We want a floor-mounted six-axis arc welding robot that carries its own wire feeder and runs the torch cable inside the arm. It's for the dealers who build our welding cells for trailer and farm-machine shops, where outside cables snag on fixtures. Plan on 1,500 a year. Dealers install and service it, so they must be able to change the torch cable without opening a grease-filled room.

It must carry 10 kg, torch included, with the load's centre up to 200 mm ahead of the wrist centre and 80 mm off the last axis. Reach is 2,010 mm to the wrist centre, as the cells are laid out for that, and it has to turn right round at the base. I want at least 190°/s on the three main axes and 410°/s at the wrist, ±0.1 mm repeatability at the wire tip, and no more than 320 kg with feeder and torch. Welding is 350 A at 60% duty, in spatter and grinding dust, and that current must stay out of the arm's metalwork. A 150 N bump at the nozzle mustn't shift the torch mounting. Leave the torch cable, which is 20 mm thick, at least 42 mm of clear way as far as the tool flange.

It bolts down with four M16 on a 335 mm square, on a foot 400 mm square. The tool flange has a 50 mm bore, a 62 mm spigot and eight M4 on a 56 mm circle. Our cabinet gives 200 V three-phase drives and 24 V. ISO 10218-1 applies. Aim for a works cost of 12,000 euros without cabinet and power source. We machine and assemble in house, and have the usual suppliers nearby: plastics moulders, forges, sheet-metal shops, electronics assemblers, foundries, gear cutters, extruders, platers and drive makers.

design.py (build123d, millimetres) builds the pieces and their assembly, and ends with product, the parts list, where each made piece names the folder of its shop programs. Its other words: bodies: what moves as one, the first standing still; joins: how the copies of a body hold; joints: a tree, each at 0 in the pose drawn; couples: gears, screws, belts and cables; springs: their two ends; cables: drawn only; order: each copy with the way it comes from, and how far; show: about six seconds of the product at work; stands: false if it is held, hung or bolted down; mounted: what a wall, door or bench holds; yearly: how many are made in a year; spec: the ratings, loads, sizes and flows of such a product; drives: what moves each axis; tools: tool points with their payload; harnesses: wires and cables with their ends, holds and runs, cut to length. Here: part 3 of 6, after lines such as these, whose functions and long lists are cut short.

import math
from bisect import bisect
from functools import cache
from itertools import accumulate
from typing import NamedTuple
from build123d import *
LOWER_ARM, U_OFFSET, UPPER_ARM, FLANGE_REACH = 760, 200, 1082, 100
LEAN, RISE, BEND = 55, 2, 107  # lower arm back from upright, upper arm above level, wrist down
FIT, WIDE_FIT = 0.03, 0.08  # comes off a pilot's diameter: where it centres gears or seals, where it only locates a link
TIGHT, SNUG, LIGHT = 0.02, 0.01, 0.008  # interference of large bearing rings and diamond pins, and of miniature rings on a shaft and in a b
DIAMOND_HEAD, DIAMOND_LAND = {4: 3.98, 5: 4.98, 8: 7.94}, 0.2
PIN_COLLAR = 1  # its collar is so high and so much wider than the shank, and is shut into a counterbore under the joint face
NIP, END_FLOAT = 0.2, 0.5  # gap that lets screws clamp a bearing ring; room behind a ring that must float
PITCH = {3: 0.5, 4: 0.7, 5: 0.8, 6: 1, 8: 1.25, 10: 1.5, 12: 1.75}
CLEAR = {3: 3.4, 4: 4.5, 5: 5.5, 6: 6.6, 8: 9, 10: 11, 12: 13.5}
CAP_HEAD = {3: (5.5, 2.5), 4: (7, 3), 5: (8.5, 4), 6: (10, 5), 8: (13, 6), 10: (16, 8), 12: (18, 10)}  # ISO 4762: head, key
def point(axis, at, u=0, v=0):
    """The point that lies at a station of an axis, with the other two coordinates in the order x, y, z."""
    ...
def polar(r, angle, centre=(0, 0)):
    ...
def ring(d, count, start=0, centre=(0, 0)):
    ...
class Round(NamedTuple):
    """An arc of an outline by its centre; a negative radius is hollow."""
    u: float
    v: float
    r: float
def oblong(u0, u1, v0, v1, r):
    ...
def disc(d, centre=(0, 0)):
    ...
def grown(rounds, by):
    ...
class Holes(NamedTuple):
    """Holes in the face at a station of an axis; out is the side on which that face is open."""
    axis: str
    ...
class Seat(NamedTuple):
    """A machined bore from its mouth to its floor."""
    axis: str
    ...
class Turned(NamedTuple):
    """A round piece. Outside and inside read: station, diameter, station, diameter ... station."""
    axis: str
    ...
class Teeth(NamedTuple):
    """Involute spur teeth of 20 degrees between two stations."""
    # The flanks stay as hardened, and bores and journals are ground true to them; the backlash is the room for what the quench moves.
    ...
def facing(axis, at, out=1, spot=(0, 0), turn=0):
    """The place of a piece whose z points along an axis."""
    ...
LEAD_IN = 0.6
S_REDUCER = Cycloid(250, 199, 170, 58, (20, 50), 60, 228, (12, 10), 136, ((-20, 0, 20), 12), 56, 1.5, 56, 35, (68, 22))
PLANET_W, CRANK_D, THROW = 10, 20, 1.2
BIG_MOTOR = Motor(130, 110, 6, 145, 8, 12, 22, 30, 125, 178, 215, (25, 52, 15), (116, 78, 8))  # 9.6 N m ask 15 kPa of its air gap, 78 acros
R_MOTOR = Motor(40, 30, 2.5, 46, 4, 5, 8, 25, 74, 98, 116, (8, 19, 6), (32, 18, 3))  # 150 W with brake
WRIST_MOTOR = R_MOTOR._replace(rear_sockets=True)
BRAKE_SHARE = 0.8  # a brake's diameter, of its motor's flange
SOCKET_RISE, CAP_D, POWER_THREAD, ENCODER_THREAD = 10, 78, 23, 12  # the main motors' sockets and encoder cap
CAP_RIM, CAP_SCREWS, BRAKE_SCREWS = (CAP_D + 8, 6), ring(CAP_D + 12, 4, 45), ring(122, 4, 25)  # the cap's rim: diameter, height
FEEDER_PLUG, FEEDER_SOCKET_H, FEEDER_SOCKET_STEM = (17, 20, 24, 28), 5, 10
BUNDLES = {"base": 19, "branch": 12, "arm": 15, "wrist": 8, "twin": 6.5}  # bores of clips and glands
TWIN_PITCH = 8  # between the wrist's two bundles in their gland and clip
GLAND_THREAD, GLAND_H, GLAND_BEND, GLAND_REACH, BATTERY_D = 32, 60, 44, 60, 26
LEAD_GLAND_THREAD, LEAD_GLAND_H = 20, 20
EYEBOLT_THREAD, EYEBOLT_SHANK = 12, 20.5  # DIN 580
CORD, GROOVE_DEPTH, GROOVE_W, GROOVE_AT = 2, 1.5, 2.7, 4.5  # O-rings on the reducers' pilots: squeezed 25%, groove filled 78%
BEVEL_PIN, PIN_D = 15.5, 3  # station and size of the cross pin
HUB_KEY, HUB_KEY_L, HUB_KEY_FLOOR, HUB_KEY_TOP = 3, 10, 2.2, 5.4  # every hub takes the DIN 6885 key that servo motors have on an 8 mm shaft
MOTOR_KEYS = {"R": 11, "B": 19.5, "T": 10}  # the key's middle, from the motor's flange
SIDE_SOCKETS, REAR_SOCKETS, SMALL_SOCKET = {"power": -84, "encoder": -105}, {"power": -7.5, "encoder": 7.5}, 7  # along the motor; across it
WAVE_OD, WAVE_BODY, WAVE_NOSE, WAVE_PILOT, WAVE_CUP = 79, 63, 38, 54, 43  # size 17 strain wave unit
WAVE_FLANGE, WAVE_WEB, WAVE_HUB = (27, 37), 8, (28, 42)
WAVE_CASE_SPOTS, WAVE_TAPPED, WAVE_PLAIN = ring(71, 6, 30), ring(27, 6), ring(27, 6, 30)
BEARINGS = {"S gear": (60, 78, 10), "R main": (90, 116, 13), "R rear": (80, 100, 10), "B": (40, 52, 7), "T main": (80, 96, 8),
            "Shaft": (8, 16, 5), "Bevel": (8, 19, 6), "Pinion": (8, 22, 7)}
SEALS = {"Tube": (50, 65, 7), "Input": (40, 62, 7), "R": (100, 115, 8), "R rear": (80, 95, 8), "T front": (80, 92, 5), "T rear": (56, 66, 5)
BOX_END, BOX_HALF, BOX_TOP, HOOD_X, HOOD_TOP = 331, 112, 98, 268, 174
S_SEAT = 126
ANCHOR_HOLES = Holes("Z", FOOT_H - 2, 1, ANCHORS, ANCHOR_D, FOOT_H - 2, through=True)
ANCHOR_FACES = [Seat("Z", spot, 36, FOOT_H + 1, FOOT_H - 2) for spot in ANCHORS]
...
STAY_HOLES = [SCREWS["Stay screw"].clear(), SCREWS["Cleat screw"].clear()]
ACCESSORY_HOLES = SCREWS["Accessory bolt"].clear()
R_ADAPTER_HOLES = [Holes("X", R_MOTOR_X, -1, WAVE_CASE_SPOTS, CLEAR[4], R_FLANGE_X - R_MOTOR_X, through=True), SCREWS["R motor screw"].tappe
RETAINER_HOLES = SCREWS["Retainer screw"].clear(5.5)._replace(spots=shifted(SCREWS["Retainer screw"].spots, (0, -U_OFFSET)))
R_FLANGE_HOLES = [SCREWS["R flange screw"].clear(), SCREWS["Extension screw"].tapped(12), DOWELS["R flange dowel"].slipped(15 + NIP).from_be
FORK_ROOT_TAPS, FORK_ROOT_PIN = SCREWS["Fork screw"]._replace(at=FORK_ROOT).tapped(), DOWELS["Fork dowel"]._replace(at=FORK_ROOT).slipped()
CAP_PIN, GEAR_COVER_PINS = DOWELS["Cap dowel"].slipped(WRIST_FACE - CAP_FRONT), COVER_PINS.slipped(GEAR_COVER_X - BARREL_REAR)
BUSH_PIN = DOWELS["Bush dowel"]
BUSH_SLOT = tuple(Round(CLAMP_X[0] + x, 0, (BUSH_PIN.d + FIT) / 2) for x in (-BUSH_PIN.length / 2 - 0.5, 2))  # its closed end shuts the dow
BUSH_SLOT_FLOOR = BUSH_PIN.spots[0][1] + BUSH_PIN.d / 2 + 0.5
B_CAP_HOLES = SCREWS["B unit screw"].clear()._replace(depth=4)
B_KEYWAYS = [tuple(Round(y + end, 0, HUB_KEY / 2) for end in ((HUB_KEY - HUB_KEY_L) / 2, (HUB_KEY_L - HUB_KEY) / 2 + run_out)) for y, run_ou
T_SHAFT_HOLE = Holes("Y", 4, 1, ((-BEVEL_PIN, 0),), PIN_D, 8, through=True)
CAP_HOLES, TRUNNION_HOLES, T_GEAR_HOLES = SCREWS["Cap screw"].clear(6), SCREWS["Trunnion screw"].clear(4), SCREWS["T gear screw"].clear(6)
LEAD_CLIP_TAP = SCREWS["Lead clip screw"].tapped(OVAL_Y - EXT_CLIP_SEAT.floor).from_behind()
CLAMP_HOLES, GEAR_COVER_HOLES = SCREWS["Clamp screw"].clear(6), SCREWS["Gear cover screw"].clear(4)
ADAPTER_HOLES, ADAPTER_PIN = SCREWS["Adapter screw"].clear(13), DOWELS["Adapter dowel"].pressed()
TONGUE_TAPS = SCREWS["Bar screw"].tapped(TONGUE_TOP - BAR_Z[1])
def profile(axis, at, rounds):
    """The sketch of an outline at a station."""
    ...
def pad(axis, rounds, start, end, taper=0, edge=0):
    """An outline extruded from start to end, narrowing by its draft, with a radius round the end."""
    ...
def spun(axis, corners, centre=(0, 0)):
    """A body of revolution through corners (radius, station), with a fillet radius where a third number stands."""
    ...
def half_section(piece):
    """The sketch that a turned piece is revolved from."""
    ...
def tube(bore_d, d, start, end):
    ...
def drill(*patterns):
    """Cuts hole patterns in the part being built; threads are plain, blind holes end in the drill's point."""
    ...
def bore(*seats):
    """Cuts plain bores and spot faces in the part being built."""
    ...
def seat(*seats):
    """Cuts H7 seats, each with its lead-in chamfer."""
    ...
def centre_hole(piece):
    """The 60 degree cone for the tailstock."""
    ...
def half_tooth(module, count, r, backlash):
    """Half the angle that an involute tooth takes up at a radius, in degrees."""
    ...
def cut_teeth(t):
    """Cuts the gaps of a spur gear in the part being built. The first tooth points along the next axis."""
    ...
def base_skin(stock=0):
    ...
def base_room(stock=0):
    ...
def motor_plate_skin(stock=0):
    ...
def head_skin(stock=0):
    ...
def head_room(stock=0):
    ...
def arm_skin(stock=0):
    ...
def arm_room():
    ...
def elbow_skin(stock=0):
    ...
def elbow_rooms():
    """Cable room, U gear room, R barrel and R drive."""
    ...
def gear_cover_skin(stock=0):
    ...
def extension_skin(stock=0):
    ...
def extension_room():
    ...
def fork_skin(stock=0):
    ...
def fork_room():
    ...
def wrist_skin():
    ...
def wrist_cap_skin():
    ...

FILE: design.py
def lid_skin(rounds, height, screws):
    """A shallow cast cover with a boss inside at each screw."""
    at, out = screws.at, screws.out
    with BuildPart() as hollow:
        add(pad("Y", grown(rounds, -COVER_WALL), at - out, at + out * (height - COVER_WALL), 3, 4))
        add([pad("Y", disc(SCALLOP_D + 7 if spot in FORK_SPOTS else 11, spot), at + out * height, at - 2 * out, 2) for spot in screws.spots], mode=Mode.SUBTRACT)
    return pad("Y", rounds, at, at + out * height, 3, 8) - hollow.part


# ---------------------------------------------------------------- made pieces: base and S drive
def make_base():
    with BuildPart() as base:
        add(base_skin())
        add(base_room(), mode=Mode.SUBTRACT)
        seat(S_CARRIER_SEAT, TUBE_SEAT)
        bore(*ANCHOR_FACES, ZERO_POST_SEAT)
        extrude(profile("Z", 0, BOTTOM_RECESS), BOTTOM_Z, (0, 0, 1), mode=Mode.SUBTRACT)
        extrude(profile("Z", S_SEAT, S_CHANNEL), S_CHANNEL_DEPTH, (0, 0, -1), mode=Mode.SUBTRACT)
        drill(ANCHOR_HOLES, LOCATING_HOLES, SCREWS["S carrier screw"].clear(), SCREWS["Post screw"].tapped(11), GREASE_PORTS["S in"], S_STOP_TAPS, ZERO_HOLES["S"][1], DOWELS["S carrier dowel"].pressed())
        drill(*(SCREWS[name].tapped() for name in ("Tube screw", "Plate screw", "Base clip screw", "Base earth screw", "Bottom screw", "Hood screw")))
    return base.part


def make_bottom_cover():
    with BuildPart() as cover:  # the harness's slack lies on it
        extrude(profile("Z", BOTTOM_Z, BOTTOM_COVER), SCREWS["Bottom screw"].grip, (0, 0, -1))
        drill(SCREWS["Bottom screw"].clear())
    return cover.part


def make_hood_lid():
    with BuildPart() as lid:
        extrude(profile("Z", HOOD_TOP, HOOD_LID), SCREWS["Hood screw"].grip, (0, 0, 1))
        drill(SCREWS["Hood screw"].clear())
    return lid.part


SOCKET_WINDOWS = [oblong(y - SOCKET_CUT[0] / 2, y + SOCKET_CUT[0] / 2, z - SOCKET_CUT[1] / 2, z + SOCKET_CUT[1] / 2, 2) for y, z in SOCKET_AT.values()]
PLATE_TAPS = [GAS_IN, NIPPLE_TAP, STANDOFF_TAPS, *(SCREWS[name].tapped(PLATE_T) for name in ("Socket screw", "Battery screw", "Earth screw"))]


def make_connector_plate():
    with BuildPart() as plate:
        extrude(profile("X", BOX_END, PLATE), PLATE_T, (1, 0, 0))
        extrude([profile("X", BOX_END, window) for window in SOCKET_WINDOWS], PLATE_T, (1, 0, 0), mode=Mode.SUBTRACT)
        drill(SCREWS["Plate screw"].clear(), *PLATE_TAPS)
    return plate.part


def make_encoder_board():
    with BuildPart() as board:  # 5 V supply and battery backup for the six encoders
        with BuildSketch():
            Rectangle(BOARD_W, BOARD_H)
            with Locations(*BOARD_HOLES):
                Circle(3.2 / 2, mode=Mode.SUBTRACT)
        extrude(amount=BOARD_T)
    return board.part


def make_zero_post():
    with BuildPart() as post:
        revolve(half_section(ZERO_POST), Axis.Z)
    return post.part


HEAD_PIN = DOWELS["Head dowel"].pressed(HEAD_SEAT - S_FLANGE)


def make_motor_plate():
    with BuildPart() as plate:
        add(motor_plate_skin())
        seat(S_CASE_SEAT, S_BEARING_SEAT, S_SEAL_SEAT, S_MOTOR_SEAT)
        bore(S_GEAR_ROOM, S_TUBE_WAY, S_RING_RELIEF, S_PINION_WAY)
        drill(SCREWS["Head screw"].clear(), GREASE_PORTS["S out"], GREASE_PORTS["S vent"], *(SCREWS[name].tapped() for name in ("S case screw", "S motor screw", "Head clip screw")))
        drill(DOWELS["S case dowel"].pressed(), HEAD_PIN)
    return plate.part

S_KEYWAY = tuple(Round(0, (S_WHEEL_HUB + S_WHEEL.end + side * (KEY_L - KEY_W)) / 2, KEY_W / 2) for side in (-1, 1))
S_KEY_FLOOR = S_WHEEL_BORE / 2 - KEY_SUNK


def make_centre_gear():
    with BuildPart() as gear:
        revolve(half_section(CENTRE_GEAR), Axis.Z)
        cut_teeth(S_SUN)
        extrude(profile("X", S_KEY_FLOOR, S_KEYWAY), KEY_W, (1, 0, 0), mode=Mode.SUBTRACT)
    return gear.part


def make_s_wheel():
    with BuildPart() as gear:
        revolve(half_section(S_WHEEL_BLANK), Axis.Z)
        cut_teeth(S_WHEEL)
        with BuildSketch(Plane.XY.offset(S_WHEEL_HUB)):
            Rectangle(S_WHEEL_BORE / 2 + KEY_ROOM, KEY_W, align=(Align.MIN, Align.CENTER))
        extrude(amount=S_WHEEL.end - S_WHEEL_HUB, mode=Mode.SUBTRACT)
    return gear.part


def make_cable_tube():
    with BuildPart() as guard:
        revolve(half_section(CABLE_TUBE), Axis.Z)
        drill(SCREWS["Tube screw"].clear())
    return guard.part


def make_tube_liner():
    with BuildPart() as liner:
        revolve(half_section(TUBE_LINER), Axis.Z)
    return liner.part


def keyed_input_gear(axis):
    blank = INPUT_GEARS[axis]
    with BuildPart() as gear:
        revolve(half_section(blank), Axis.Z)
        cut_teeth(INPUT_TEETH[axis])
        with BuildSketch(Plane.XY.offset(blank.inside[0])):
            Rectangle(MOTOR_KEY_TOP, KEY_W, align=(Align.MIN, Align.CENTER))
        extrude(amount=blank.inside[2] - blank.inside[0], mode=Mode.SUBTRACT)
        add(tube(0, KEY_RELIEF_D, blank.inside[2] - KEY_RELIEF_W, blank.inside[2]), mode=Mode.SUBTRACT)
    return gear.part


def make_s_pinion():
    return keyed_input_gear("S")


def make_l_input_gear():
    return keyed_input_gear("L")


def make_u_input_gear():
    return keyed_input_gear("U")


# ---------------------------------------------------------------- made pieces: turning head and lower arm
HEAD_PILOT = Seat("Z", (0, 0), MOTOR_PLATE_D, 190, HEAD_SEAT)
HEAD_MARK_FACE = Seat("Y", SCREWS["Head mark screw"].spots[0], 25, CHEEK_Y - 1, SCREWS["Head mark screw"].at)


def make_turning_head():
    with BuildPart() as head:
        add(head_skin())
        add(head_room(), mode=Mode.SUBTRACT)
        extrude(profile("Z", LIFT_Z, LIFT_SEAT), 12, (0, 0, 1), mode=Mode.SUBTRACT)
        bore(L_CASE_ROOM, *STOP_FACES, *TOP_FACES, HEAD_MARK_FACE)
        seat(HEAD_PILOT, L_CASE_SEAT, L_MOTOR_SEAT, L_SEAL_SEAT)
        drill(SCREWS["Head screw"].tapped(26), RIM_TAPS, CHEEK_TAPS, HEAD_GLAND, GREASE_PORTS["L in"], GREASE_PORTS["L vent"], FRONT_STOP, REAR_STOP,
              *(SCREWS[name].tapped() for name in ("L case screw", "L motor screw", "Hatch screw", "Near pad bolt", "Far pad bolt", "Lift screw", "Head mark screw", "Pad screw", "Riser clip screw")))
        drill(EYEBOLT_TAPS, ZERO_HOLES["S"][0], ZERO_HOLES["L"][0], DOWELS["Head dowel"].slipped(), DOWELS["L case dowel"].pressed())
    return head.part


def make_hatch_cover():
    with BuildPart() as cover:
        extrude(profile("Z", HATCH_Z, HATCH), SCREWS["Hatch screw"].grip, (0, 0, 1))
        drill(SCREWS["Hatch screw"].clear())
    return cover.part


def make_lifting_bracket():
    """A blade along x and a foot bent toward +y. Its eyes take the near legs of a four-leg sling, the head's eyebolts the far legs."""
    t, back = LIFT_T, LIFT_FACE - LIFT_T
    with BuildPart() as bracket:
        with BuildSketch(Plane.YZ) as angle:
            Polygon((back, 0), (LIFT_FOOT, 0), (LIFT_FOOT, t), (LIFT_FACE, t), (LIFT_FACE, LIFT_ROOT), (back, LIFT_ROOT), align=None)
            fillet(angle.vertices().sort_by_distance((LIFT_FACE, t))[0], LIFT_BEND)
            fillet(angle.vertices().sort_by_distance((back, 0))[0], LIFT_BEND + t)
        extrude(amount=LIFT_BLADE[1][0])
        for u, r in zip((0, LIFT_BLADE[1][0]), LIFT_TOE_R):  # the larger radius clears the S motor
            fillet(bracket.edges().sort_by_distance((u, LIFT_FOOT, t / 2))[0], r)
        with BuildSketch(Plane((0, LIFT_FACE, LIFT_ROOT), (1, 0, 0), (0, -1, 0))) as blade:
            Polygon(*(corner[:2] for corner in LIFT_BLADE), align=None)
            for u, v, r in LIFT_BLADE[2:]:
                fillet(blade.vertices().sort_by_distance((u, v))[0], r)
            with Locations(*LIFT_EYES):
                Circle(LIFT_EYE_D / 2, mode=Mode.SUBTRACT)
        extrude(amount=t)
        drill(LIFT_FOOT_HOLES)
    return bracket.part


def make_zero_plate():
    with BuildPart() as plate:
        extrude(profile("Z", 0, ZERO_PLATE), ZERO_PLATE_T, (0, 0, 1))
        Hole(CLEAR[4] / 2)
    return plate.part


def make_lower_arm():
    with BuildPart() as arm:
        add(arm_skin())
        add(arm_room(), mode=Mode.SUBTRACT)
        seat(*ARM_SEATS, *CORE_HOLES)
        bore(*ARM_RECESSES)
        drill(SCREWS["L carrier screw"].clear(), SCREWS["U carrier screw"].clear(), ARM_TAPS, LUG_TAP, TOOLING_HOLES, GREASE_PORTS["L out"], GREASE_PORTS["U out"],
              *(SCREWS[name].tapped() for name in ("Cable cover screw", "Arm clip screw", "Arm earth screw", "L mark screw", "U mark screw")))
        drill(ZERO_HOLES["L"][1], U_PIN_WAY, ZERO_HOLES["U"][0], DOWELS["L carrier dowel"].pressed(), DOWELS["U carrier dowel"].pressed())
    return arm.part


def make_cable_cover():
    with BuildPart() as cover:
        with BuildSketch(Plane.XY.offset(COVER_Z[0])):
            for t, mode in ((COVER_T, Mode.ADD), (0, Mode.SUBTRACT)):
                with BuildSketch(mode=mode) as channel:
                    with Locations((ARM_LINE, COVER_EDGE)):
                        Rectangle(COVER_W + 2 * t, COVER_Y + t - COVER_EDGE, align=(Align.CENTER, Align.MIN))
                    fillet(channel.vertices().group_by(Axis.Y)[-1], COVER_BEND + t)
        extrude(amount=COVER_Z[1] - COVER_Z[0])
        drill(SCREWS["Cable cover screw"].clear())
    return cover.part


# ---------------------------------------------------------------- made pieces: elbow and R drive
PORT_HOLES, TERMINAL_HOLES = (SCREWS["Port screw"].clear()._replace(spots=SCREWS["Port screw"].spots[k:k + 3]) for k in (0, 3))
ELBOW_MARK_FACE = oblong(-22, 34, -140, -109.5, 7)


def make_elbow_housing():
    with BuildPart() as housing:
        add(elbow_skin())
        add(elbow_rooms(), mode=Mode.SUBTRACT)
        extrude(profile("Y", SCREWS["Elbow mark screw"].at, ELBOW_MARK_FACE), 3, (0, -1, 0), mode=Mode.SUBTRACT)
        bore(U_CASE_ROOM, R_SHAFT_WAY, *R_GEAR_ROOMS, R_MOTOR_WAY, *SPACER_FACES, ELBOW_CLIP_FACE, U_STOP_FACE)
        seat(U_CASE_SEAT, U_MOTOR_SEAT, U_SEAL_SEAT, R_MAIN_SEAT, R_DRIVE_SEAT)
        drill(ELBOW_GLAND, LEAD_GLANDS, ELBOW_TAP, U_STOP, GREASE_PORTS["U in"], ZERO_HOLES["U"][1], ZERO_HOLES["R"][0], DOWELS["U case dowel"].pressed(), *paired_seats("Cover"),
              *(SCREWS[name].tapped() for name in ("U case screw", "U motor screw", "Port screw", "Lid screw", "Gear cover screw", "Retainer screw", "R unit screw", "Bracket screw", "Elbow clip screw", "Elbow mark screw")))
    return housing.part


def make_port_cover():
    with BuildPart() as cover:
        extrude(profile("Y", U_MOTOR_Y, disc(PORT_D, PORT_AT)), PORT_T, (0, -1, 0))
        drill(PORT_HOLES, GAS_OUT)
    return cover.part


def make_terminal_plate():
    with BuildPart() as cover:
        extrude(profile("Y", U_MOTOR_Y, disc(PORT_D, FEEDER_PORT_AT)), PORT_T, (0, -1, 0))
        drill(TERMINAL_HOLES, FEEDER_TAP)
    return cover.part


def make_r_motor_cover():
    screws = SCREWS["Lid screw"]
    with BuildPart() as cover:
        add(lid_skin(R_LID, R_LID_H, screws))
        drill(screws.clear(R_LID_H - screws.grip))
    return cover.part


def make_r_gear_cover():
    with BuildPart() as cover:
        add(gear_cover_skin())
        seat(R_REAR_SEAT, R_SEAL_SEAT)
        bore(R_REAR_WAY, R_PILOT_ROOM)
        drill(GEAR_COVER_HOLES, GEAR_COVER_PINS, SCREWS["Guard screw"].tapped(), GREASE_PORTS["R in"], GREASE_PORTS["R out"])
    return cover.part


R_KEY_X, R_KEY_FLOOR = R_WHEEL.start + 9, R_GEAR_BORE / 2 - KEY_SUNK
R_KEYWAY = tuple(Round(R_KEY_X + side * (KEY_L - KEY_W) / 2, 0, KEY_W / 2) for side in (-1, 1))


def make_r_shaft():
    with BuildPart() as shaft:
        revolve(half_section(R_SHAFT), Axis.X)
        extrude(profile("Y", R_KEY_FLOOR, R_KEYWAY), KEY_W, (0, 1, 0), mode=Mode.SUBTRACT)
        drill(SCREWS["R flange screw"].tapped(), DOWELS["R flange dowel"].pressed())
    return shaft.part


def make_r_gear():
    with BuildPart() as gear:
        revolve(half_section(R_GEAR), Axis.X)
        cut_teeth(R_WHEEL)
        with BuildSketch(Plane.YZ.offset(R_GEAR.inside[0])):
            Rectangle(R_GEAR_BORE / 2 + KEY_ROOM, KEY_W, align=(Align.MIN, Align.CENTER))
        extrude(amount=R_GEAR.inside[-1] - R_GEAR.inside[0], mode=Mode.SUBTRACT)
    return gear.part


def spring_pockets(side):
    """The pockets of the pinion (1) or the scissor gear (-1); a spring bears on the end that lies to that side."""
    seat_at = SPRING_FITTED / 2 - SPRING_R * math.radians(R_SPLIT)
    pocket = oblong(SPRING_R - POCKET_W / 2, SPRING_R + POCKET_W / 2, *sorted((side * seat_at, side * (seat_at - POCKET_L))), 1.05)
    return [tuple(Round(*polar(v, a + 90, polar(u, a)), r) for u, v, r in pocket) for a in SPRING_ANGLES]


def make_r_pinion():
    with BuildPart() as gear:
        revolve(half_section(R_PINION_BLANK), Axis.X)
        cut_teeth(R_PINION)
        extrude([profile("X", R_PINION.end, pocket) for pocket in spring_pockets(1)], POCKET_DEPTH, (-1, 0, 0), mode=Mode.SUBTRACT)
        add(facing("X", 0) * tube(CIRCLIP[0], CIRCLIP[1], *CIRCLIP_GROOVE), mode=Mode.SUBTRACT)
        drill(PINION_HOLES)
    return gear.part


def make_scissor_spring():
    with BuildPart() as spring:
        add(tube(SPRING_D - 2 * SPRING_WIRE, SPRING_D, 0, SPRING_FITTED))
    return spring.part


def make_r_scissor_gear():
    with BuildPart() as gear:
        revolve(half_section(R_SCISSOR_BLANK), Axis.X)
        cut_teeth(R_SCISSOR)
        extrude([profile("X", R_SCISSOR.start, pocket) for pocket in spring_pockets(-1)], POCKET_DEPTH, (1, 0, 0), mode=Mode.SUBTRACT)
        drill(SCISSOR_HOLES)
    return gear.part


def make_r_guard():
    with BuildPart() as guard:  # closes the R shaft and steadies the guide tube's end
        revolve(half_section(R_GUARD), Axis.X)
        drill(GUARD_HOLES, GUARD_WAYS)
    return guard.part


def make_guide_tube():
    with BuildPart() as guide:  # parts the torch cable from the robot's own leads
        with BuildSketch(Plane.YZ.offset(GUIDE_FRONT)):
            Circle(GUIDE_D / 2)
            Circle(GUIDE_BORE / 2, mode=Mode.SUBTRACT)
        extrude(amount=GUIDE_REAR - GUIDE_FRONT)
    return guide.part


def make_r_liner():
    with BuildPart() as liner:
        revolve(half_section(R_LINER), Axis.X)
    return liner.part


def make_r_motor_adapter():
    with BuildPart() as adapter:
        revolve(half_section(R_ADAPTER), Axis.X)
        drill(*R_ADAPTER_HOLES)
    return adapter.part


def make_r_retainer():
    with BuildPart() as retainer:
        revolve(half_section(R_RETAINER), Axis.X)
        drill(RETAINER_HOLES)
    return retainer.part


def make_r_flange():
    with BuildPart() as flange:
        revolve(half_section(R_FLANGE), Axis.X)
        drill(*R_FLANGE_HOLES)
    return flange.part


def make_feeder_bracket():
    t, top, near = BRACKET_T, BRACKET_Z + BRACKET_T, BRACKET_Y[0]
    x0, x1 = BRACKET_SKIRT[-1][0], BRACKET_SKIRT[0][0]
    with BuildPart() as bracket:
        with BuildSketch(Plane.YZ.offset(x0)) as angle:
            Polygon((near, top - 3 * t), (near + t, top - 3 * t), (near + t, BRACKET_Z), (BRACKET_Y[1], BRACKET_Z), (BRACKET_Y[1], top), (near, top), align=None)
            fillet(angle.vertices().sort_by_distance((near + t, BRACKET_Z))[0], t)
            fillet(angle.vertices().sort_by_distance((near, top))[0], 2 * t)
        extrude(amount=x1 - x0)
        with BuildSketch(Plane.XZ.offset(-near - t)) as skirt:
            Polygon((x1, top - 3 * t), (x0, top - 3 * t), *(corner[:2] for corner in BRACKET_SKIRT[::-1]), align=None)
            for u, v, r in BRACKET_SKIRT:
                fillet(skirt.vertices().sort_by_distance((u, v))[0], r)
        extrude(amount=t)
        extrude([profile("Z", BRACKET_Z, slot) for slot in FEEDER_SLOTS], t, (0, 0, 1), mode=Mode.SUBTRACT)
        drill(BRACKET_HOLES, ACCESSORY_HOLES, SCREWS["Stay screw"].tapped(t))
    return bracket.part


def make_bracket_post():
    with BuildPart() as post:
        revolve(half_section(BRACKET_POST), Axis.Z)
    return post.part


def make_nut_bar():
    with BuildPart() as bar:
        extrude(profile("Z", 0, NUT_BAR), NUT_BAR_T, (0, 0, 1))
        drill(NUT_BAR_TAPS)
    return bar.part


def make_lead_stay():
    t, foot, top = STAY_T, BRACKET_Z + BRACKET_T, U_OFFSET + CLEAT[2] / 2 + 2
    with BuildPart() as stay:
        with BuildSketch(Plane.YZ.offset(STAY_X[0])) as angle:
            Polygon((STAY_TOE, foot), (STAY_Y + t, foot), (STAY_Y + t, top), (STAY_Y, top), (STAY_Y, foot + t), (STAY_TOE, foot + t), align=None)
            fillet(angle.vertices().sort_by_distance((STAY_Y, foot + t))[0], t)
            fillet(angle.vertices().sort_by_distance((STAY_Y + t, foot))[0], 2 * t)
        extrude(amount=STAY_X[1] - STAY_X[0])
        drill(*STAY_HOLES)
    return stay.part


def make_insulating_spacer():
    with BuildPart() as spacer:
        revolve(half_section(SPACER), Axis.Z)
    return spacer.part


def make_insulating_washer():
    with BuildPart() as washer:
        revolve(half_section(SPACER_WASHER), Axis.Z)
    return washer.part


# ---------------------------------------------------------------- made pieces: upper arm
EXT_FLATS = [oblong(EXT_FRONT + EXT_FLANGE, EXT_FRONT + EXT_FLANGE + 18, -88, 88, 6.5), oblong(EXT_REAR - EXT_FLANGE - 14, EXT_REAR - EXT_FLANGE, -88, 88, 6.5)]
EXT_SPIGOT = Turned("X", (EXT_FRONT - 4, EXT_PILOT - WIDE_FIT, EXT_FRONT + 1), edge=LEAD_IN)


def make_extension():
    with BuildPart() as arm:
        add(extension_skin())
        revolve(half_section(EXT_SPIGOT), Axis.X)
        add(extension_room(), mode=Mode.SUBTRACT)
        for side in (1, -1):  # milled seats for the screw heads
            extrude([profile("Y", side * EXT_FLAT, flat) for flat in EXT_FLATS], EXT_REAR_R, (0, side, 0), mode=Mode.SUBTRACT)
        seat(EXT_SEAT)
        drill(SCREWS["Extension screw"].clear(), SCREWS["Fork screw"].clear(), LEAD_CLIP_TAP, SCREWS["Near oval screw"].tapped(), SCREWS["Far oval screw"].tapped())
        drill(ZERO_HOLES["R"][1], DOWELS["Extension dowel"].slipped(), DOWELS["Fork dowel"].pressed())
    return arm.part


def make_oval_cover():
    with BuildPart() as cover:
        extrude(profile("Y", OVAL_Y, OVAL), OVAL_T, (0, 1, 0))
        drill(SCREWS["Far oval screw"].clear())
    return cover.part


def fork_cover_taps(name):
    """Through the thin cheeks in front, blind further back."""
    screws = SCREWS[name]
    front, rear = (tuple(spot for spot in screws.spots if (spot[0] < 100) == thin) for thin in (True, False))
    return screws._replace(spots=front).tapped(FORK_Y - GAP_Y), screws._replace(spots=rear).tapped()


def make_fork():
    with BuildPart() as fork:
        add(fork_skin())
        add(fork_room(), mode=Mode.SUBTRACT)
        extrude(profile("Z", 0, CHEEK_CUT), 2 * FORK_R, both=True, mode=Mode.SUBTRACT)
        for axis, side in BELT_SIDE.items():
            extrude(profile("Y", side * SLIDE_Y, SLIDE_POCKETS[axis]), FORK_Y - SLIDE_Y, (0, side, 0), mode=Mode.SUBTRACT)
            drill(SCREWS[f"{axis} slide screw"].tapped(10))
        bore(B_FLANGE_ROOM, GUIDE_SEAT)
        seat(B_CASE_SEAT, B_BEARING_SEAT, FORK_SEAT)
        drill(FORK_ROOT_TAPS, FORK_ROOT_PIN, ZERO_HOLES["B"][0], SCREWS["B unit screw"].tapped(11), *fork_cover_taps("Near cover screw"), *fork_cover_taps("Far cover screw"))
    return fork.part


def fork_cover(screws):
    with BuildPart() as cover:
        add(lid_skin(FORK_FACE, FORK_COVER_H, screws))
        drill(screws.clear(FORK_COVER_H - screws.grip))
        notches = [profile("Y", screws.at + screws.out * screws.grip, tuple(Round(*end, SCALLOP_D / 2) for end in ends)) for ends in SCALLOPS]
        extrude(notches, FORK_COVER_H, (0, screws.out, 0), mode=Mode.SUBTRACT)
    return cover.part


def make_near_fork_cover():
    return fork_cover(SCREWS["Near cover screw"])


def make_far_fork_cover():
    return fork_cover(SCREWS["Far cover screw"])


SLIDE_SLOTS = [(Round(u - 2.5, v, CLEAR[4] / 2), Round(u + 2.5, v, CLEAR[4] / 2)) for u, v in SLIDE_SPOTS]  # the motor slides to tension its belt
SLIDE_SEAT = Seat("Z", (0, 0), WRIST_MOTOR.pilot, 0, SLIDE_T)
SLIDE_TAPS = Holes("Z", 0, -1, ring(WRIST_MOTOR.circle, 2, -45), 4, SLIDE_T, PITCH[4], True)


def make_motor_slide():
    with BuildPart() as slide:
        extrude(profile("Z", 0, SLIDE), SLIDE_T, (0, 0, 1))
        extrude([profile("Z", 0, slot) for slot in SLIDE_SLOTS], SLIDE_T, (0, 0, 1), mode=Mode.SUBTRACT)
        seat(SLIDE_SEAT)
        drill(SLIDE_TAPS)
    return slide.part


def make_b_input_cap():
    with BuildPart() as cap:
        revolve(half_section(B_CAP), Axis.Y)
        drill(B_CAP_HOLES, B_PORTS)
    return cap.part


def make_b_input_shaft():
    with BuildPart() as shaft:
        revolve(half_section(B_SHAFT), Axis.Y)
        centre_hole(B_SHAFT)
        extrude([profile("X", HUB_KEY_FLOOR, keyway) for keyway in B_KEYWAYS], HUB_KEY, (1, 0, 0), mode=Mode.SUBTRACT)
    return shaft.part

# ---------------------------------------------------------------- made pieces: wrist and torch mount
def make_wrist_body():
    with BuildPart() as wrist:
        add(wrist_skin())
        add(pad("X", WRIST_SIDE, CAP_FRONT, WRIST_BACK), mode=Mode.SUBTRACT)
        bore(T_GEAR_ROOM, T_CABLE_WAY, T_PINION_ROOM, EAR_RIM, B_CUP, *EAR_FACES)
        seat(T_MAIN_SEAT, T_SEAL_SEAT, T_SLEEVE_SEAT, B_NOSE_SEAT, TRUNNION_SEAT)
        drill(SLEEVE_LOCK, T_PORTS, *BEVEL_PORTS, ZERO_HOLES["B"][1], DOWELS["Cap dowel"].pressed(), SCREWS["Ear screw"].tapped(8), SCREWS["Trunnion screw"].tapped(), SCREWS["Cap screw"].tapped())
    return wrist.part


def make_wrist_cap():
    with BuildPart() as cap:
        add(wrist_cap_skin())
        add(pad("X", WRIST_SIDE, CAP_FRONT, WRIST_BACK), mode=Mode.SUBTRACT)
        bore(CAP_WAY)
        seat(CAP_SEAT, CAP_SEAL_SEAT)
        drill(CAP_HOLES, CAP_PIN)
    return cap.part


def make_trunnion():
    with BuildPart() as trunnion:
        revolve(half_section(TRUNNION), Axis.Y)
        drill(TRUNNION_HOLES)
    return trunnion.part


def make_t_sleeve():
    with BuildPart() as sleeve:
        revolve(half_section(T_SLEEVE), Axis.X)
        with BuildSketch(Plane.YZ.offset(T_SLEEVE.outside[2])):  # the eccentric
            Circle(SLEEVE_D)
            with Locations((0, SLEEVE_THROW)):
                Circle((SLEEVE_D - FIT) / 2, mode=Mode.SUBTRACT)
        extrude(amount=T_SLEEVE.outside[-1] - T_SLEEVE.outside[2], mode=Mode.SUBTRACT)
        extrude([profile("X", T_SLEEVE.outside[0], notch) for notch in SLEEVE_NOTCHES], NOTCH_DEPTH, (1, 0, 0), mode=Mode.SUBTRACT)
    return sleeve.part


def make_t_pinion_shaft():
    with BuildPart() as shaft:
        revolve(half_section(T_SHAFT), Axis.X)
        cut_teeth(T_PINION)
        centre_hole(T_SHAFT)
        drill(T_SHAFT_HOLE)
    return shaft.part


def make_t_gear():
    with BuildPart() as gear:
        revolve(half_section(T_GEAR), Axis.X)
        cut_teeth(T_WHEEL)
        drill(T_GEAR_HOLES)
    return gear.part


def make_t_liner():
    with BuildPart() as liner:
        revolve(half_section(T_LINER), Axis.X)
    return liner.part


def make_tool_flange():
    with BuildPart() as flange:
        revolve(half_section(TOOL_FLANGE), Axis.X)
        drill(SCREWS["T gear screw"].tapped(), SCREWS["Adapter screw"].tapped(), DOWELS["Adapter dowel"].slipped())
    return flange.part


def make_torch_adapter():
    with BuildPart() as adapter:
        add(pad("X", TONGUE, *TONGUE_X))
        add(pad("X", oblong(-ADAPTER_D, ADAPTER_D, TONGUE_TOP, ADAPTER_D, 1), TONGUE_X[0], ADAPTER_END), mode=Mode.SUBTRACT)
        add(pad("X", disc(ADAPTER_D), TONGUE_X[1], ADAPTER_BACK))
        seat(ADAPTER_SEAT, ADAPTER_WAY)
        drill(ADAPTER_HOLES, ADAPTER_PIN, TONGUE_TAPS, *paired_seats("Bar"))
    return adapter.part


def make_torch_bar():
    with BuildPart() as bar:
        extrude(profile("Z", BAR_Z[0], BAR), BAR_Z[1] - BAR_Z[0], (0, 0, 1))
        drill(SCREWS["Bar screw"].clear(), SCREWS["Holder screw"].clear(), BAR_PINS.slipped(), *paired_seats("Clamp"))
    return bar.part


def make_torch_bush():
    with BuildPart() as bush:
        revolve(half_section(TORCH_BUSH), Axis.X)
        extrude(profile("X", TORCH_BUSH.outside[0], TORCH_SLOT), TORCH_SLOT_DEPTH, (1, 0, 0), mode=Mode.SUBTRACT)
        extrude(profile("Z", BUSH_SLOT_FLOOR, BUSH_SLOT), 2 * BUSH_PIN.d, (0, 0, -1), mode=Mode.SUBTRACT)
    return bush.part


TORCH_SEAT = Seat("X", (0, 0), TORCH_D, *CLAMP_X)


def make_torch_clamp():
    with BuildPart() as clamp:
        with BuildSketch(Plane.YZ.offset(CLAMP_X[0])):
            with Locations((0, (BAR_Z[1] + CLAMP_TOP) / 2)):
                RectangleRounded(CLAMP_W, CLAMP_TOP - BAR_Z[1], 1)
            Rectangle(CLAMP_W, CLAMP_SLIT, align=(Align.MIN, Align.CENTER), mode=Mode.SUBTRACT)
        extrude(amount=CLAMP_X[1] - CLAMP_X[0])
        seat(TORCH_SEAT)
        drill(CLAMP_HOLES, SCREWS["Clamp screw"].tapped(), SCREWS["Holder screw"].tapped(), CLAMP_PINS.slipped(), DOWELS["Bush dowel"].pressed())
    return clamp.part


# ---------------------------------------------------------------- bought: reducers
def carrier_plates(unit):
    """Stations of the carrier's two plates; the discs run between them."""
    return (0, 22), (unit.length - 14, unit.length)


def main_balls(unit, r):
    return [spun("Z", [polar(r, a, (unit.nose / 2 + 1, z)) for a in (0, 90, 180, 270)]) for z in (17, unit.length - 7)]


def make_cycloid_case(unit):
    r, (f0, f1) = (unit.pilot - FIT) / 2, unit.flange
    with BuildPart() as case:
        add(spun("Z", ((unit.nose / 2 + 0.1, 10), (r - 1, 10), (r, 11), (r, f0), (unit.od / 2, f0), (unit.od / 2, f1), (r, f1), (r, unit.length - 1), (r - 1, unit.length), (unit.nose / 2 + 0.1, unit.length))))
        add([*main_balls(unit, 4.6), tube(unit.pilot - 2 * GROOVE_DEPTH, unit.od, f1 + GROOVE_AT - GROOVE_W / 2, f1 + GROOVE_AT + GROOVE_W / 2)], mode=Mode.SUBTRACT)
        with BuildSketch(Plane.XY.offset(23)):  # ring of pins
            with PolarLocations(unit.nose / 2, unit.pins):
                Circle(2.5)
        extrude(amount=unit.length - 38)
        drill(Holes("Z", f0, -1, unit.case_spots, CLEAR[unit.case_screws[1]], f1 - f0, through=True), unit.case_dowel.slipped())
    return case.part


def make_o_ring(unit):
    with BuildPart() as seal:
        Torus(unit.pilot / 2 - GROOVE_DEPTH + CORD / 2, CORD / 2)
    return seal.part


def carrier_taps(unit):
    size = unit.carrier_screws[1]
    return Holes("Z", 0, -1, unit.carrier_spots, size, 21, PITCH[size], True)


def make_cycloid_carrier(unit):
    with BuildPart() as carrier:
        add([tube(unit.bore, unit.nose - FIT, *plate) for plate in carrier_plates(unit)])
        with BuildSketch(Plane.XY.offset(22)):  # three posts through the discs
            with PolarLocations(unit.nose / 2 - 24, 3, 60):
                Circle(11)
        extrude(amount=unit.length - 36)
        add(main_balls(unit, 4.5))
        drill(carrier_taps(unit), unit.carrier_dowel.slipped(), Holes("Z", 0, -1, unit.cranks, CRANK_D + 0.1, unit.length, through=True, sink=(CRANK_D + 5, 4)))
        if unit is S_REDUCER:
            bore(Seat("Z", (0, 0), BEARINGS["S gear"][1], unit.length, unit.length - 10), Seat("Z", (0, 0), S_RING_RELIEF.d, unit.length, unit.length - 11))
    return carrier.part


def make_cycloid_disc(unit):
    lobes = unit.pins - 1
    with BuildPart() as wheel:
        with BuildSketch():
            Circle(unit.nose / 2 - 2.8)
            with PolarLocations(unit.nose / 2 - 2, lobes):
                Circle(3, mode=Mode.SUBTRACT)
            Circle(unit.bore / 2, mode=Mode.SUBTRACT)
            with PolarLocations(unit.nose / 2 - 24, 3, 60):
                Circle(11 + THROW, mode=Mode.SUBTRACT)
            with Locations(*unit.cranks):
                Circle(CRANK_D / 2 + 0.05, mode=Mode.SUBTRACT)
        extrude(amount=(unit.length - 37) / 2)
    return wheel.part


def make_cycloid_crank(unit):
    teeth = Teeth("Z", unit.module, unit.planet, unit.length + 1, unit.length + 1 + PLANET_W)
    with BuildPart() as crank:
        revolve(half_section(Turned("Z", (1, CRANK_D + 4, 3.95, CRANK_D, unit.length + 0.05, CRANK_D + 4, teeth.start, teeth.tip, teeth.end), edge=0.3)), Axis.Z)
        cut_teeth(teeth)
    return crank.part


def make_wave_case():
    """Circular spline, housing and outer ring of the crossed roller bearing."""
    with BuildPart() as case:
        revolve(half_section(Turned("Z", (3, WAVE_BODY, WAVE_FLANGE[0], WAVE_OD - FIT, WAVE_FLANGE[1]), (3, 48.1, 28, WAVE_CUP + 0.3, 35, WAVE_PILOT, WAVE_FLANGE[1]), 0.3)), Axis.Z)
        add(spun("Z", [polar(2.6, a, (24, 6.5)) for a in (0, 90, 180, 270)]), mode=Mode.SUBTRACT)
        drill(Holes("Z", WAVE_FLANGE[1], 1, WAVE_CASE_SPOTS, CLEAR[4], 10, through=True))
    return case.part


WAVE_TAPS = Holes("Z", 0, -1, WAVE_TAPPED, 5, WAVE_WEB, PITCH[5], True)


def make_wave_flexspline():
    """The cup with its output flange and the rollers."""
    with BuildPart() as cup:
        revolve(half_section(Turned("Z", (0, WAVE_NOSE, 3, 48, 10, WAVE_CUP, 35), (0, 13, 3, BEARINGS["Shaft"][1], WAVE_WEB, WAVE_CUP - 1.6, 35), 0.2)), Axis.Z)
        add(spun("Z", [polar(2.5, a, (24, 6.5)) for a in (0, 90, 180, 270)]))
        drill(WAVE_TAPS, Holes("Z", 0, -1, WAVE_PLAIN, CLEAR[5], WAVE_WEB, through=True))
    return cup.part


def key_bar(first, last):
    """A hub key along z, or the keyway in a shaft that takes its middle from one station to another."""
    half = (HUB_KEY_L - HUB_KEY) / 2
    return pad("X", (Round(0, first - half, HUB_KEY / 2), Round(0, last + half, HUB_KEY / 2)), HUB_KEY_FLOOR, HUB_KEY_FLOOR + HUB_KEY)


def hub_keyway(start, end):
    """Cuts the keyway in the bore of the hub being built."""
    add(Solid.make_box(HUB_KEY_TOP, HUB_KEY, end - start, Plane((0, -HUB_KEY / 2, start))), mode=Mode.SUBTRACT)


def wave_generator(blank, keyed_from):
    with BuildPart() as plug:
        revolve(half_section(blank), Axis.Z)
        add(tube(33, 37, 32, 35), mode=Mode.SUBTRACT)
        hub_keyway(keyed_from, blank.outside[-1])
    return plug.part


def make_b_wave_generator():
    """Keyed, and shut in between its shaft's shoulder and bearing."""
    return wave_generator(Turned("Z", (WAVE_HUB[0], WAVE_CUP - 1.8, 34.7, 18, 40.7, 11.5, WAVE_HUB[1]), (WAVE_HUB[0], 8, WAVE_HUB[1]), 0.2), WAVE_HUB[0])


R_HUB_FLOOR, R_SHAFT_END, R_HUB_END = 3, R_OUTPUT_X - R_MOTOR_X - R_MOTOR.shaft_l, R_OUTPUT_X - R_MOTOR_X - R_MOTOR.pilot_h - HUB_GAP


def make_r_wave_generator():
    """Keyed; its hub lies inside the cup, and a screw draws the hub's floor onto the end of the motor's shaft."""
    start = R_SHAFT_END - R_HUB_FLOOR
    return wave_generator(Turned("Z", (start, 18, WAVE_HUB[0], WAVE_CUP - 1.8, 34.7, 18, R_HUB_END), (start, CLEAR[3], R_SHAFT_END, 8, R_HUB_END), 0.2), R_SHAFT_END)


# ---------------------------------------------------------------- bought: motors
def motor_room(m):
    """Inside diameter of the frame, and where the stator begins and ends."""
    return m.core[0], -m.bearing[2] - 5, m.bearing[2] + 5 - m.frame


def socket_mouth(m, name):
    if m.rear_sockets:
        return facing("Z", -m.length - SMALL_SOCKET, -1, (REAR_SOCKETS[name], 0))
    return facing("X", m.square / 2 + SMALL_SOCKET, 1, (0, SIDE_SOCKETS[name]))


def small_socket(m, name):
    """The shroud of a Micro-Fit header on a 40 mm motor."""
    return socket_mouth(m, name) * (pad("Z", oblong(-8, 8, -5, 5, 1), 0, -SMALL_SOCKET - 4) - pad("Z", oblong(-6.8, 6.8, -3.8, 3.8, 0.3), 0, 0.5 - SMALL_SOCKET))


def screw_head(size):
    """The head of a cap screw that belongs to a bought unit; it stands on z = 0."""
    head, key = CAP_HEAD[size]
    return pad("Z", disc(head), -1, size, 0, 0.5) - hexagon(key, size / 2, size + 1)


def make_motor_frame(m):
    half, big, (room, front, rear) = m.square / 2, m.square > 100, motor_room(m)
    with BuildPart() as frame:
        with BuildSketch():
            RectangleRounded(m.square, m.square, 0.12 * m.square if big else 3)
        extrude(amount=-m.flange)
        with BuildSketch(Plane.XY.offset(-m.flange)):
            RectangleRounded(m.square - 6 * big, m.square - 6 * big, 3)
            with PolarLocations(m.circle / 2 + 1.5 * m.screw, 4, 45):
                RectangleRounded(5 * m.screw, 5 * m.screw, 1.5 * m.screw, mode=Mode.SUBTRACT)
        extrude(amount=m.flange - (m.frame if big else m.brake))
        add(tube(m.shaft + 1, m.pilot, 0, m.pilot_h))
        if big:
            add(pad("Z", disc(m.square - 18), -m.frame, -m.brake, 0, 8))
            with BuildSketch(Plane.XY.offset(-m.frame)):  # cooling fins
                with PolarLocations(half - 9, 32, 5):
                    Rectangle(10, 4)
            extrude(amount=-18)
            for spot in BRAKE_SCREWS:
                add([pad("Z", disc(12, spot), 4 - m.frame, -m.frame - 20), facing("Z", -m.frame - 20, -1, spot) * screw_head(4)])
            with BuildSketch(Plane.XY.offset(-m.flange)):  # ribs along the frame
                with PolarLocations(half - 3, 4), GridLocations(1, 14, 1, 5):
                    Rectangle(5, 5)
            extrude(amount=m.flange + 10 - m.frame)
            add(pad("X", oblong(-16, 16, 2 - m.brake, 34 - m.brake, 3), 50, half))
            add(pad("X", disc(POWER_THREAD, (0, 18 - m.brake)), half, half + SOCKET_RISE))
        elif not m.rear_sockets:
            add(small_socket(m, "power"))
        add([tube(0, room, front + 4, rear - 4), tube(0, BRAKE_SHARE * m.square, -m.frame - 1, 6 - m.brake), tube(0, m.shaft + 1, 0, -m.brake)], mode=Mode.SUBTRACT)
        add(tube(0, m.bearing[1], -1, 1 - m.frame), mode=Mode.SUBTRACT)
        drill(Holes("Z", 0, 1, ring(m.circle, 4 if big else 2, 45), CLEAR[m.screw], m.flange, through=True))
    return frame.part


def make_motor_stator(m):
    room, front, rear = motor_room(m)
    _, rotor, turns = m.core
    with BuildPart() as stator:  # laminations between the end turns of the winding
        revolve(half_section(Turned("Z", (rear, 0.9 * room, rear + turns, room, front - turns, 0.9 * room, front), (rear, rotor + 1, front))), Axis.Z)
    return stator.part


SHAFT_END_TAP = Holes("Z", BIG_MOTOR.shaft_l, 1, ((0, 0),), 5, 16, PITCH[5])
R_SHAFT_TAP = Holes("Z", R_MOTOR.shaft_l, 1, ((0, 0),), 3, 6, PITCH[3])


def make_motor_rotor(m):
    room, front, rear = motor_room(m)
    journal = m.bearing[0] - 0.06
    with BuildPart() as rotor:
        revolve(half_section(Turned("Z", (8 - m.length, 0.6 * m.shaft, 1 - m.frame + 0.5, journal, rear - 3.95, journal + 3, rear + 3, m.core[1], front - 3, journal + 3, front + 3.95, journal, -1.5, m.shaft, m.shaft_l), edge=0.3)), Axis.Z)
        if m.square > 100:
            add(pad("X", (Round(0, 15, KEY_W / 2), Round(0, m.shaft_l - 5, KEY_W / 2)), 8, MOTOR_KEY_TOP - 0.3))
            drill(SHAFT_END_TAP)
        elif m.rear_sockets:
            add(key_bar(MOTOR_KEYS["T"], m.shaft_l), mode=Mode.SUBTRACT)
        else:
            add(key_bar(MOTOR_KEYS["R"], MOTOR_KEYS["R"]), mode=Mode.SUBTRACT)
            drill(R_SHAFT_TAP)
    return rotor.part


def make_motor_bearing(m):
    d, od, w = m.bearing
    with BuildPart() as bearing:
        add(tube(d, od, 0, w))
        add([tube((2 * d + od) / 3, (d + 2 * od) / 3, z - 0.5, z + 0.5) for z in (0, w)], mode=Mode.SUBTRACT)
    return bearing.part


def make_motor_brake(m):
    room, front = BRAKE_SHARE * m.square, -m.frame - 1
    with BuildPart() as brake:  # coil body, friction disc and end plate
        revolve(half_section(Turned("Z", (6 - m.brake, room, front - 7, 0.75 * room, front - 4, room, front), (6 - m.brake, 0.6 * m.shaft + 0.4, front))), Axis.Z)
    return brake.part


def make_motor_encoder(m):
    big = m.square > 100
    with BuildPart() as cap:
        add(pad("Z", disc(CAP_D if big else m.square - 3), -m.brake, -m.length, 0, 5 if big else 2))
        if big:
            add(pad("Z", disc(CAP_RIM[0]), -m.brake, -m.brake - CAP_RIM[1], 0, 1.5))
            for spot in CAP_SCREWS:
                add([pad("Z", disc(11, spot), -m.brake, -m.brake - CAP_RIM[1] - 2), facing("Z", -m.brake - CAP_RIM[1] - 2, -1, spot) * screw_head(4)])
            add(pad("X", oblong(-11, 11, 7 - m.length, 29 - m.length, 3), 30, CAP_D / 2 + 3))
            add(pad("X", disc(ENCODER_THREAD, (0, 18 - m.length)), CAP_D / 2, CAP_D / 2 + 3 + SOCKET_RISE))
        else:
            add([small_socket(m, name) for name in REAR_SOCKETS if m.rear_sockets or name == "encoder"])
        add(tube(0, 0.4 * m.square, -m.brake, 6 - m.length), mode=Mode.SUBTRACT)
        add(tube(0.6 * m.shaft + 0.4, 0.4 * m.square, 10 - m.length, 12 - m.length))  # code disc and reader
    return cap.part


def make_angled_plug(thread, d, reach, drop):
    """A circular plug: its nut screws on along -z, and the cable leaves along +x."""
    with BuildPart() as plug:
        add(spun("Z", ((thread / 2, 0), (d / 2 + 1, 0), (d / 2 + 2, 1), (d / 2 + 2, 15), (d / 2, 16), (d / 2, reach + d / 2, d / 2 - 2), (0, reach + d / 2), (0, SOCKET_RISE + 1), (thread / 2, SOCKET_RISE + 1))))
        add(pad("X", disc(d - 3, (0, reach)), 0, drop))
        with BuildSketch(Plane((drop - 12, 0, reach), (0, 1, 0), (1, 0, 0))):
            RegularPolygon(d / 2 - 1, 6, major_radius=False)
        extrude(amount=9)
    return plug.part


# ---------------------------------------------------------------- bought: belts, bevel gears, bearings, seals
def pitch_radius(teeth):
    return teeth * BELT_PITCH / (2 * math.pi)


def pulley_taps(teeth):
    """One set screw bears on the key, the other on the shaft; the key carries the torque."""
    z, r = (-PULLEY_W / 2, 9.5) if teeth < 20 else (PULLEY_W / 2, pitch_radius(teeth))
    return [Holes(axis, r, 1, ((0, z),), 4, r - 3, PITCH[4], True) for axis in "XY"]


def make_pulley(teeth):
    r = pitch_radius(teeth) - 0.38
    with BuildPart() as pulley:
        with BuildSketch():
            Circle(r)
            with PolarLocations(r, teeth):
                Rectangle(2.6, 1.9, mode=Mode.SUBTRACT)
        extrude(amount=PULLEY_W)
        add([tube(0, 2 * r + 4, 0, 1.2), tube(0, 2 * r + 4, PULLEY_W - 1.2, PULLEY_W), tube(0, 19, -PULLEY_W, 0) if teeth < 20 else tube(0, 11.5, -1, 0)])
        Hole(4)
        hub_keyway(-PULLEY_W, NIP if teeth < 20 else PULLEY_W)
        drill(*pulley_taps(teeth))
    return pulley.part


def belt_layout(axis):
    """Pitch radii, the angle at which the lower run leaves the driven pulley, the wrap on the motor's pulley, the run's length, and the first tooth's place on that run."""
    r1, r2 = (pitch_radius(teeth) for teeth in BELTS[axis][:2])
    span = belt_span(*BELTS[axis])
    spread = math.acos((r1 - r2) / span)
    leave = math.asin(MOTOR_Z / span) - spread
    return r1, r2, leave, 2 * spread, span * math.sin(spread), r1 * (math.radians(BEND * (axis == "T")) - leave) % BELT_PITCH


def motor_pulley_turn(axis):
    r1, r2, leave, wrap, run, first = belt_layout(axis)
    return math.degrees(leave + (first - run) % BELT_PITCH / r2)


def make_belt(axis):
    r1, r2, leave, wrap, run, first = belt_layout(axis)

    def spot(s, h):
        """The point s along the pitch line and h outside it."""
        for centre, r, turn, arc, ahead in (((0, 0), r1, leave, 0, run), (MOTOR_AT[axis], r2, leave, r2 * wrap, run), ((0, 0), r1, leave + wrap, r1 * (2 * math.pi - wrap), run)):
            if s <= arc + ahead:
                angle = math.degrees(turn + min(s, arc) / r)
                return point("Y", -BELT_W / 2, *polar(max(s - arc, 0), angle + 90, polar(r + h, angle, centre)))
            s -= arc + ahead

    inside = [spot(first + k * BELT_PITCH + s, h) for k in range(BELTS[axis][2]) for s, h in ((-0.9, -0.36), (-0.45, -1.5), (0.45, -1.5), (0.9, -0.36))]
    back = profile("Y", -BELT_W / 2, (Round(0, 0, r1 + 0.8), Round(*MOTOR_AT[axis], r2 + 0.8)))
    with BuildPart() as belt:
        extrude(Face(back.outer_wire(), [Wire.make_polygon(inside)]), BELT_W, (0, 1, 0))
    return belt.part


def bevel_teeth(count, mate, phase):
    """A straight bevel gear's toothed body, with its apex at the origin and its back toward +z."""
    m, cone = BEVEL_MODULE, math.atan(count / mate)
    reach, virtual = m * math.hypot(count, mate) / 2, count / math.cos(cone)
    rises = [m * k for k in (-1.25, -0.45, 0, 0.5, 1.05)]
    flank = [(math.tan(cone + math.atan(h / reach)), half_tooth(m, virtual, m * virtual / 2 + h, BEVEL_THINNED) / math.cos(cone)) for h in rises]
    rim = [polar(r, phase + 360 * k / count + side * a) for k in range(count) for side in (-1, 1) for r, a in flank[::-side]]
    corner = lambda far, h: (far / reach * (reach * math.sin(cone) + h * math.cos(cone)), far / reach * (reach * math.cos(cone) - h * math.sin(cone)))
    corners = [corner(reach - BEVEL_FACE, -1.6 * m), corner(reach - BEVEL_FACE, m), corner(reach, m), corner(reach, -1.6 * m)]
    blank = spun("Z", ((0, corners[0][1]), *corners, (0, corners[-1][1])))
    return blank & Solid.make_loft([Wire.make_polygon([(u * z, v * z, z) for u, v in rim]) for z in (corners[1][1] - 1, corners[-1][1] + 1)], ruled=True)


def make_bevel_pinion():
    with BuildPart() as pinion:
        add(bevel_teeth(*BEVEL_TEETH, 0))
        revolve(half_section(Turned("Z", (12.3, 11, T_SHAFT_Y - TRUNNION.outside[-1] - SHIM_T, 8, PULLEY_Y + PULLEY_W + T_SHAFT_Y), edge=0.2)), Axis.Z)
        add(key_bar(PULLEY_KEY_Y + T_SHAFT_Y, PULLEY_Y + PULLEY_W + T_SHAFT_Y), mode=Mode.SUBTRACT)
    return pinion.part


T_SHAFT_TURN = 180 / T_PINION.count


def make_bevel_wheel():
    with BuildPart() as wheel:
        add(bevel_teeth(*BEVEL_TEETH[::-1], T_SHAFT_TURN))
        revolve(half_section(Turned("Z", (10.5, 16, 19.5, 11, -T_SLEEVE.outside[-1]), edge=0.2)), Axis.Z)
        Hole(4)
        drill(Holes("X", 8, 1, ((0, BEVEL_PIN),), PIN_D, 16, through=True))
    return wheel.part


@cache
def make_bearing_ring(name, outer):
    d, od, w = BEARINGS[name]
    mid, ball = (d + od) / 2, min((od - d) / 7, w / 3)
    with BuildPart() as race:
        revolve(half_section(Turned("Z", (0, od, w), (0, mid + ball, w), 0.2) if outer else Turned("Z", (0, mid - ball, w), (0, d, w), 0.2)), Axis.Z)
        add(spun("Z", [polar(ball + 0.07 * outer, a, (mid / 2, w / 2)) for a in (0, 90, 180, 270)]), mode=Mode.SUBTRACT if outer else Mode.ADD)
    return race.part


@cache
def make_lip_seal(name):
    d, od, w = SEALS[name]
    with BuildPart() as seal:
        with BuildSketch(Plane.XZ):
            Polygon((d / 2 + 1, 0), (od / 2, 0), (od / 2, w), (od / 2 - 1.5, w), (od / 2 - 1.5, 1.5), (d / 2 + 2.2, 1.5), (d / 2 + 1.6, w - 1), (d / 2, w - 1), (d / 2, w - 2), align=None)
        revolve(axis=Axis.Z)
    return seal.part


# ---------------------------------------------------------------- bought: fasteners and fittings
def hexagon(flats, start, end):
    return Solid.extrude(Face(Wire.make_polygon([(*spot, start) for spot in ring(flats / math.cos(math.radians(30)), 6)])), (0, 0, end - start))


@cache
def make_screw(kind, size, length):
    head, key = CAP_HEAD[size]
    with BuildPart() as screw:
        if kind == "ISO4017":
            revolve(half_section(Turned("Z", (-length, size, 1))), Axis.Z)
            add(hexagon(head, 0, 0.625 * size))
        else:
            add(spun("Z", ((0, -length), (0.4 * size, -length), (size / 2, 0.1 * size - length), (size / 2, 0), (head / 2, 0), (head / 2, 0.9 * size), (head / 2 - 0.1 * size, size), (0, size))))
            add(hexagon(key, 0.45 * size, size), mode=Mode.SUBTRACT)
    return screw.part


@cache
def make_set_screw(size, length):
    with BuildPart() as screw:
        revolve(half_section(Turned("Z", (-length, size, 0), edge=0.1 * size)), Axis.Z)
        add(hexagon(size / 2, -0.4 * length, 0), mode=Mode.SUBTRACT)
    return screw.part


@cache
def make_washer(bore_d, d, t):
    with BuildPart() as washer:
        add(tube(bore_d, d, 0, t))
    return washer.part


@cache
def make_nut(size, height):
    with BuildPart() as nut:
        add(hexagon(CAP_HEAD[size][0], 0, height))
        Hole(size / 2)
    return nut.part


def make_spring_pin():
    with BuildPart() as pin:
        revolve(half_section(Turned("Z", (-8, PIN_D + 0.08, 8), (-8, 1.9, 8), 0.3)), Axis.Z)
        Box(PIN_D, 0.3, 16, align=(Align.MIN, Align.CENTER, Align.CENTER), mode=Mode.SUBTRACT)
    return pin.part


def make_circlip():
    with BuildPart() as clip:
        add(make_washer(*CIRCLIP))
        Box(CIRCLIP[1], 2, 4, align=(Align.MIN, Align.CENTER, Align.CENTER), mode=Mode.SUBTRACT)
    return clip.part


def make_tube_bush():
    with BuildPart() as bush:
        revolve(half_section(TUBE_BUSH), Axis.Z)
    return bush.part


def make_standoff():
    with BuildPart() as post:
        add([hexagon(5.5, 0, STANDOFF), tube(0, 3, -PLATE_T, 0)])
        add(tube(0, 3, STANDOFF - 7, STANDOFF), mode=Mode.SUBTRACT)
    return post.part


@cache
def make_dowel(d, length):
    with BuildPart() as pin:
        revolve(half_section(Turned("Z", (0, d, length), edge=0.1 * d)), Axis.Z)
    return pin.part


@cache
def make_diamond_pin(d, length):
    """A round shank, a collar, and a head with four flats at 30 degrees to y: it bears on the two lands between them, and is free along x."""
    head, land, neck = DIAMOND_HEAD[d], DIAMOND_LAND * d, length / 2 - NIP
    crest = math.sqrt(head ** 2 - land ** 2) / 2
    half = [(land / 2, -d / 2), (land / 2, -crest), (land / 2 + crest * math.tan(math.radians(30)), 0), (land / 2, crest), (land / 2, d / 2)]
    with BuildPart() as pin:
        revolve(half_section(Turned("Z", (0, d + TIGHT, neck, head, length), edge=0.1 * d)), Axis.Z)
        add(tube(0, d + PIN_COLLAR, neck - PIN_COLLAR, neck))
        with BuildSketch(Plane.XY.offset(neck)):
            Circle(d)
            Polygon(*half, *((-x, -y) for x, y in half), align=None, mode=Mode.SUBTRACT)
        extrude(amount=length - neck, mode=Mode.SUBTRACT)
    return pin.part


def make_r_key():
    return pad("Y", R_KEYWAY, R_KEY_FLOOR, R_KEY_FLOOR + KEY_W)


def make_s_key():
    return pad("X", S_KEYWAY, S_KEY_FLOOR, S_KEY_FLOOR + KEY_W)


def make_eyebolt():
    with BuildPart() as bolt:
        add(spun("Z", ((0, -EYEBOLT_SHANK), (EYEBOLT_THREAD / 2, -EYEBOLT_SHANK), (EYEBOLT_THREAD / 2, 0), (15, 0), (15, 3), (9, 10), (0, 10))))
        with Locations(Pos(0, 0, 27.5) * Rot(0, 90, 0)):
            Torus(21, 6)
    return bolt.part


def clip_eye(d):
    """The middle of a P-clip's loop; its screw stands at the origin and the cable runs along y."""
    return -(d / 2 + 10), 0, d / 2 + 2.5


@cache
def make_p_clip(d):
    x, _, z = clip_eye(d)
    with BuildPart() as clip:
        with BuildSketch(Plane.XZ):
            Polygon((x, 0), (7, 0), (7, 2), (x, 2), align=None)
            with Locations((x, z)):
                Circle(z - 0.1)
                Circle(d / 2, mode=Mode.SUBTRACT)
        extrude(amount=6, both=True)
        Hole(CLEAR[5] / 2)
    return clip.part


def make_gland():
    """A swivel elbow: it screws in along -z, and the bundle leaves along +x."""
    neck, nut = GLAND_H - GLAND_BEND, facing("X", GLAND_BEND, 1, (0, GLAND_H))
    with BuildPart() as gland:
        with BuildSketch(Plane.XY.offset(neck)):
            Circle(14)
            Circle(10.5, mode=Mode.SUBTRACT)
        revolve(axis=Axis((GLAND_BEND, 0, neck), (0, 1, 0)), revolution_arc=90)
        add(tube(0, GLAND_THREAD, -10, 0) + hexagon(36, 0, 6) + tube(0, 30, 6, neck) - tube(0, 21, -10, neck))
        add(nut * (hexagon(30, 0, 11) + pad("Z", disc(28), 11, GLAND_REACH - GLAND_BEND, 0, 2) - tube(0, BUNDLES["arm"], 0, GLAND_REACH)))
    return gland.part


def make_lead_gland(d, spots):
    with BuildPart() as gland:
        add([tube(0, LEAD_GLAND_THREAD, -9, 0), hexagon(24, 0, 13), pad("Z", disc(22), 13, LEAD_GLAND_H, 0, 3)])
        add([tube(0, 16, -9, 8), *(pad("Z", disc(d, spot), 8, LEAD_GLAND_H) for spot in spots)], mode=Mode.SUBTRACT)
    return gland.part


TWIN_HOLES = {"power": (0, -TWIN_PITCH / 2), "encoder": (0, TWIN_PITCH / 2)}
TWIN_EYES = {name: Vector(clip_eye(BUNDLES["twin"])) + (0, 0, k * TWIN_PITCH) for k, name in enumerate(("encoder", "power"))}

def make_twin_clip():
    d, (x, _, z) = BUNDLES["twin"], TWIN_EYES["power"]
    with BuildPart() as clip:
        add([make_p_clip(d), pad("Y", disc(d + 4.8, (x, z)), -6, 6)])
        bore(*(Seat("Y", (eye.X, eye.Z), d, -6, 6) for eye in TWIN_EYES.values()))
    return clip.part


def make_lead_bush():
    with BuildPart() as bush:
        revolve(half_section(Turned("Z", (-LEAD_BUSH_SUNK, LEAD_BUSH_D + 0.1, 0, LEAD_BUSH_D + 2, 4), (-LEAD_BUSH_SUNK, BUNDLES["twin"], 4))), Axis.Z)
    return bush.part


def make_guide_sleeve():
    with BuildPart() as sleeve:
        revolve(half_section(GUIDE_SLEEVE), Axis.X)
    return sleeve.part


def make_feeder_socket():
    with BuildPart() as socket:
        add([tube(0, FEEDER_TAP.d, -FEEDER_SOCKET_STEM, 0), hexagon(24, 0, FEEDER_SOCKET_H), tube(0, FEEDER_PLUG[0], FEEDER_SOCKET_H, FEEDER_SOCKET_H + SOCKET_RISE)])
    return socket.part


def make_grease_nipple():
    with BuildPart() as nipple:
        add([tube(0, NIPPLE_TAP.d, -14, 0), hexagon(11, 0, 5), spun("Z", ((0, 5), (4, 5), (2.4, 10), (3.25, 12), (2.2, 15), (0, 15)))])
        add(tube(0, 4, -14, 4), mode=Mode.SUBTRACT)
    return nipple.part


def make_hose_elbow():
    with BuildPart() as elbow:
        add([tube(0, 10, -14, 0), hexagon(14, 0, 6), pad("Z", disc(13), 6, 24, 0, 4), pad("X", disc(12, (0, 16)), 0, 20)])
        add([tube(0, 4, -14, 18.5), pad("X", disc(3.8, (0, 16)), 0, 20)], mode=Mode.SUBTRACT)
    return elbow.part
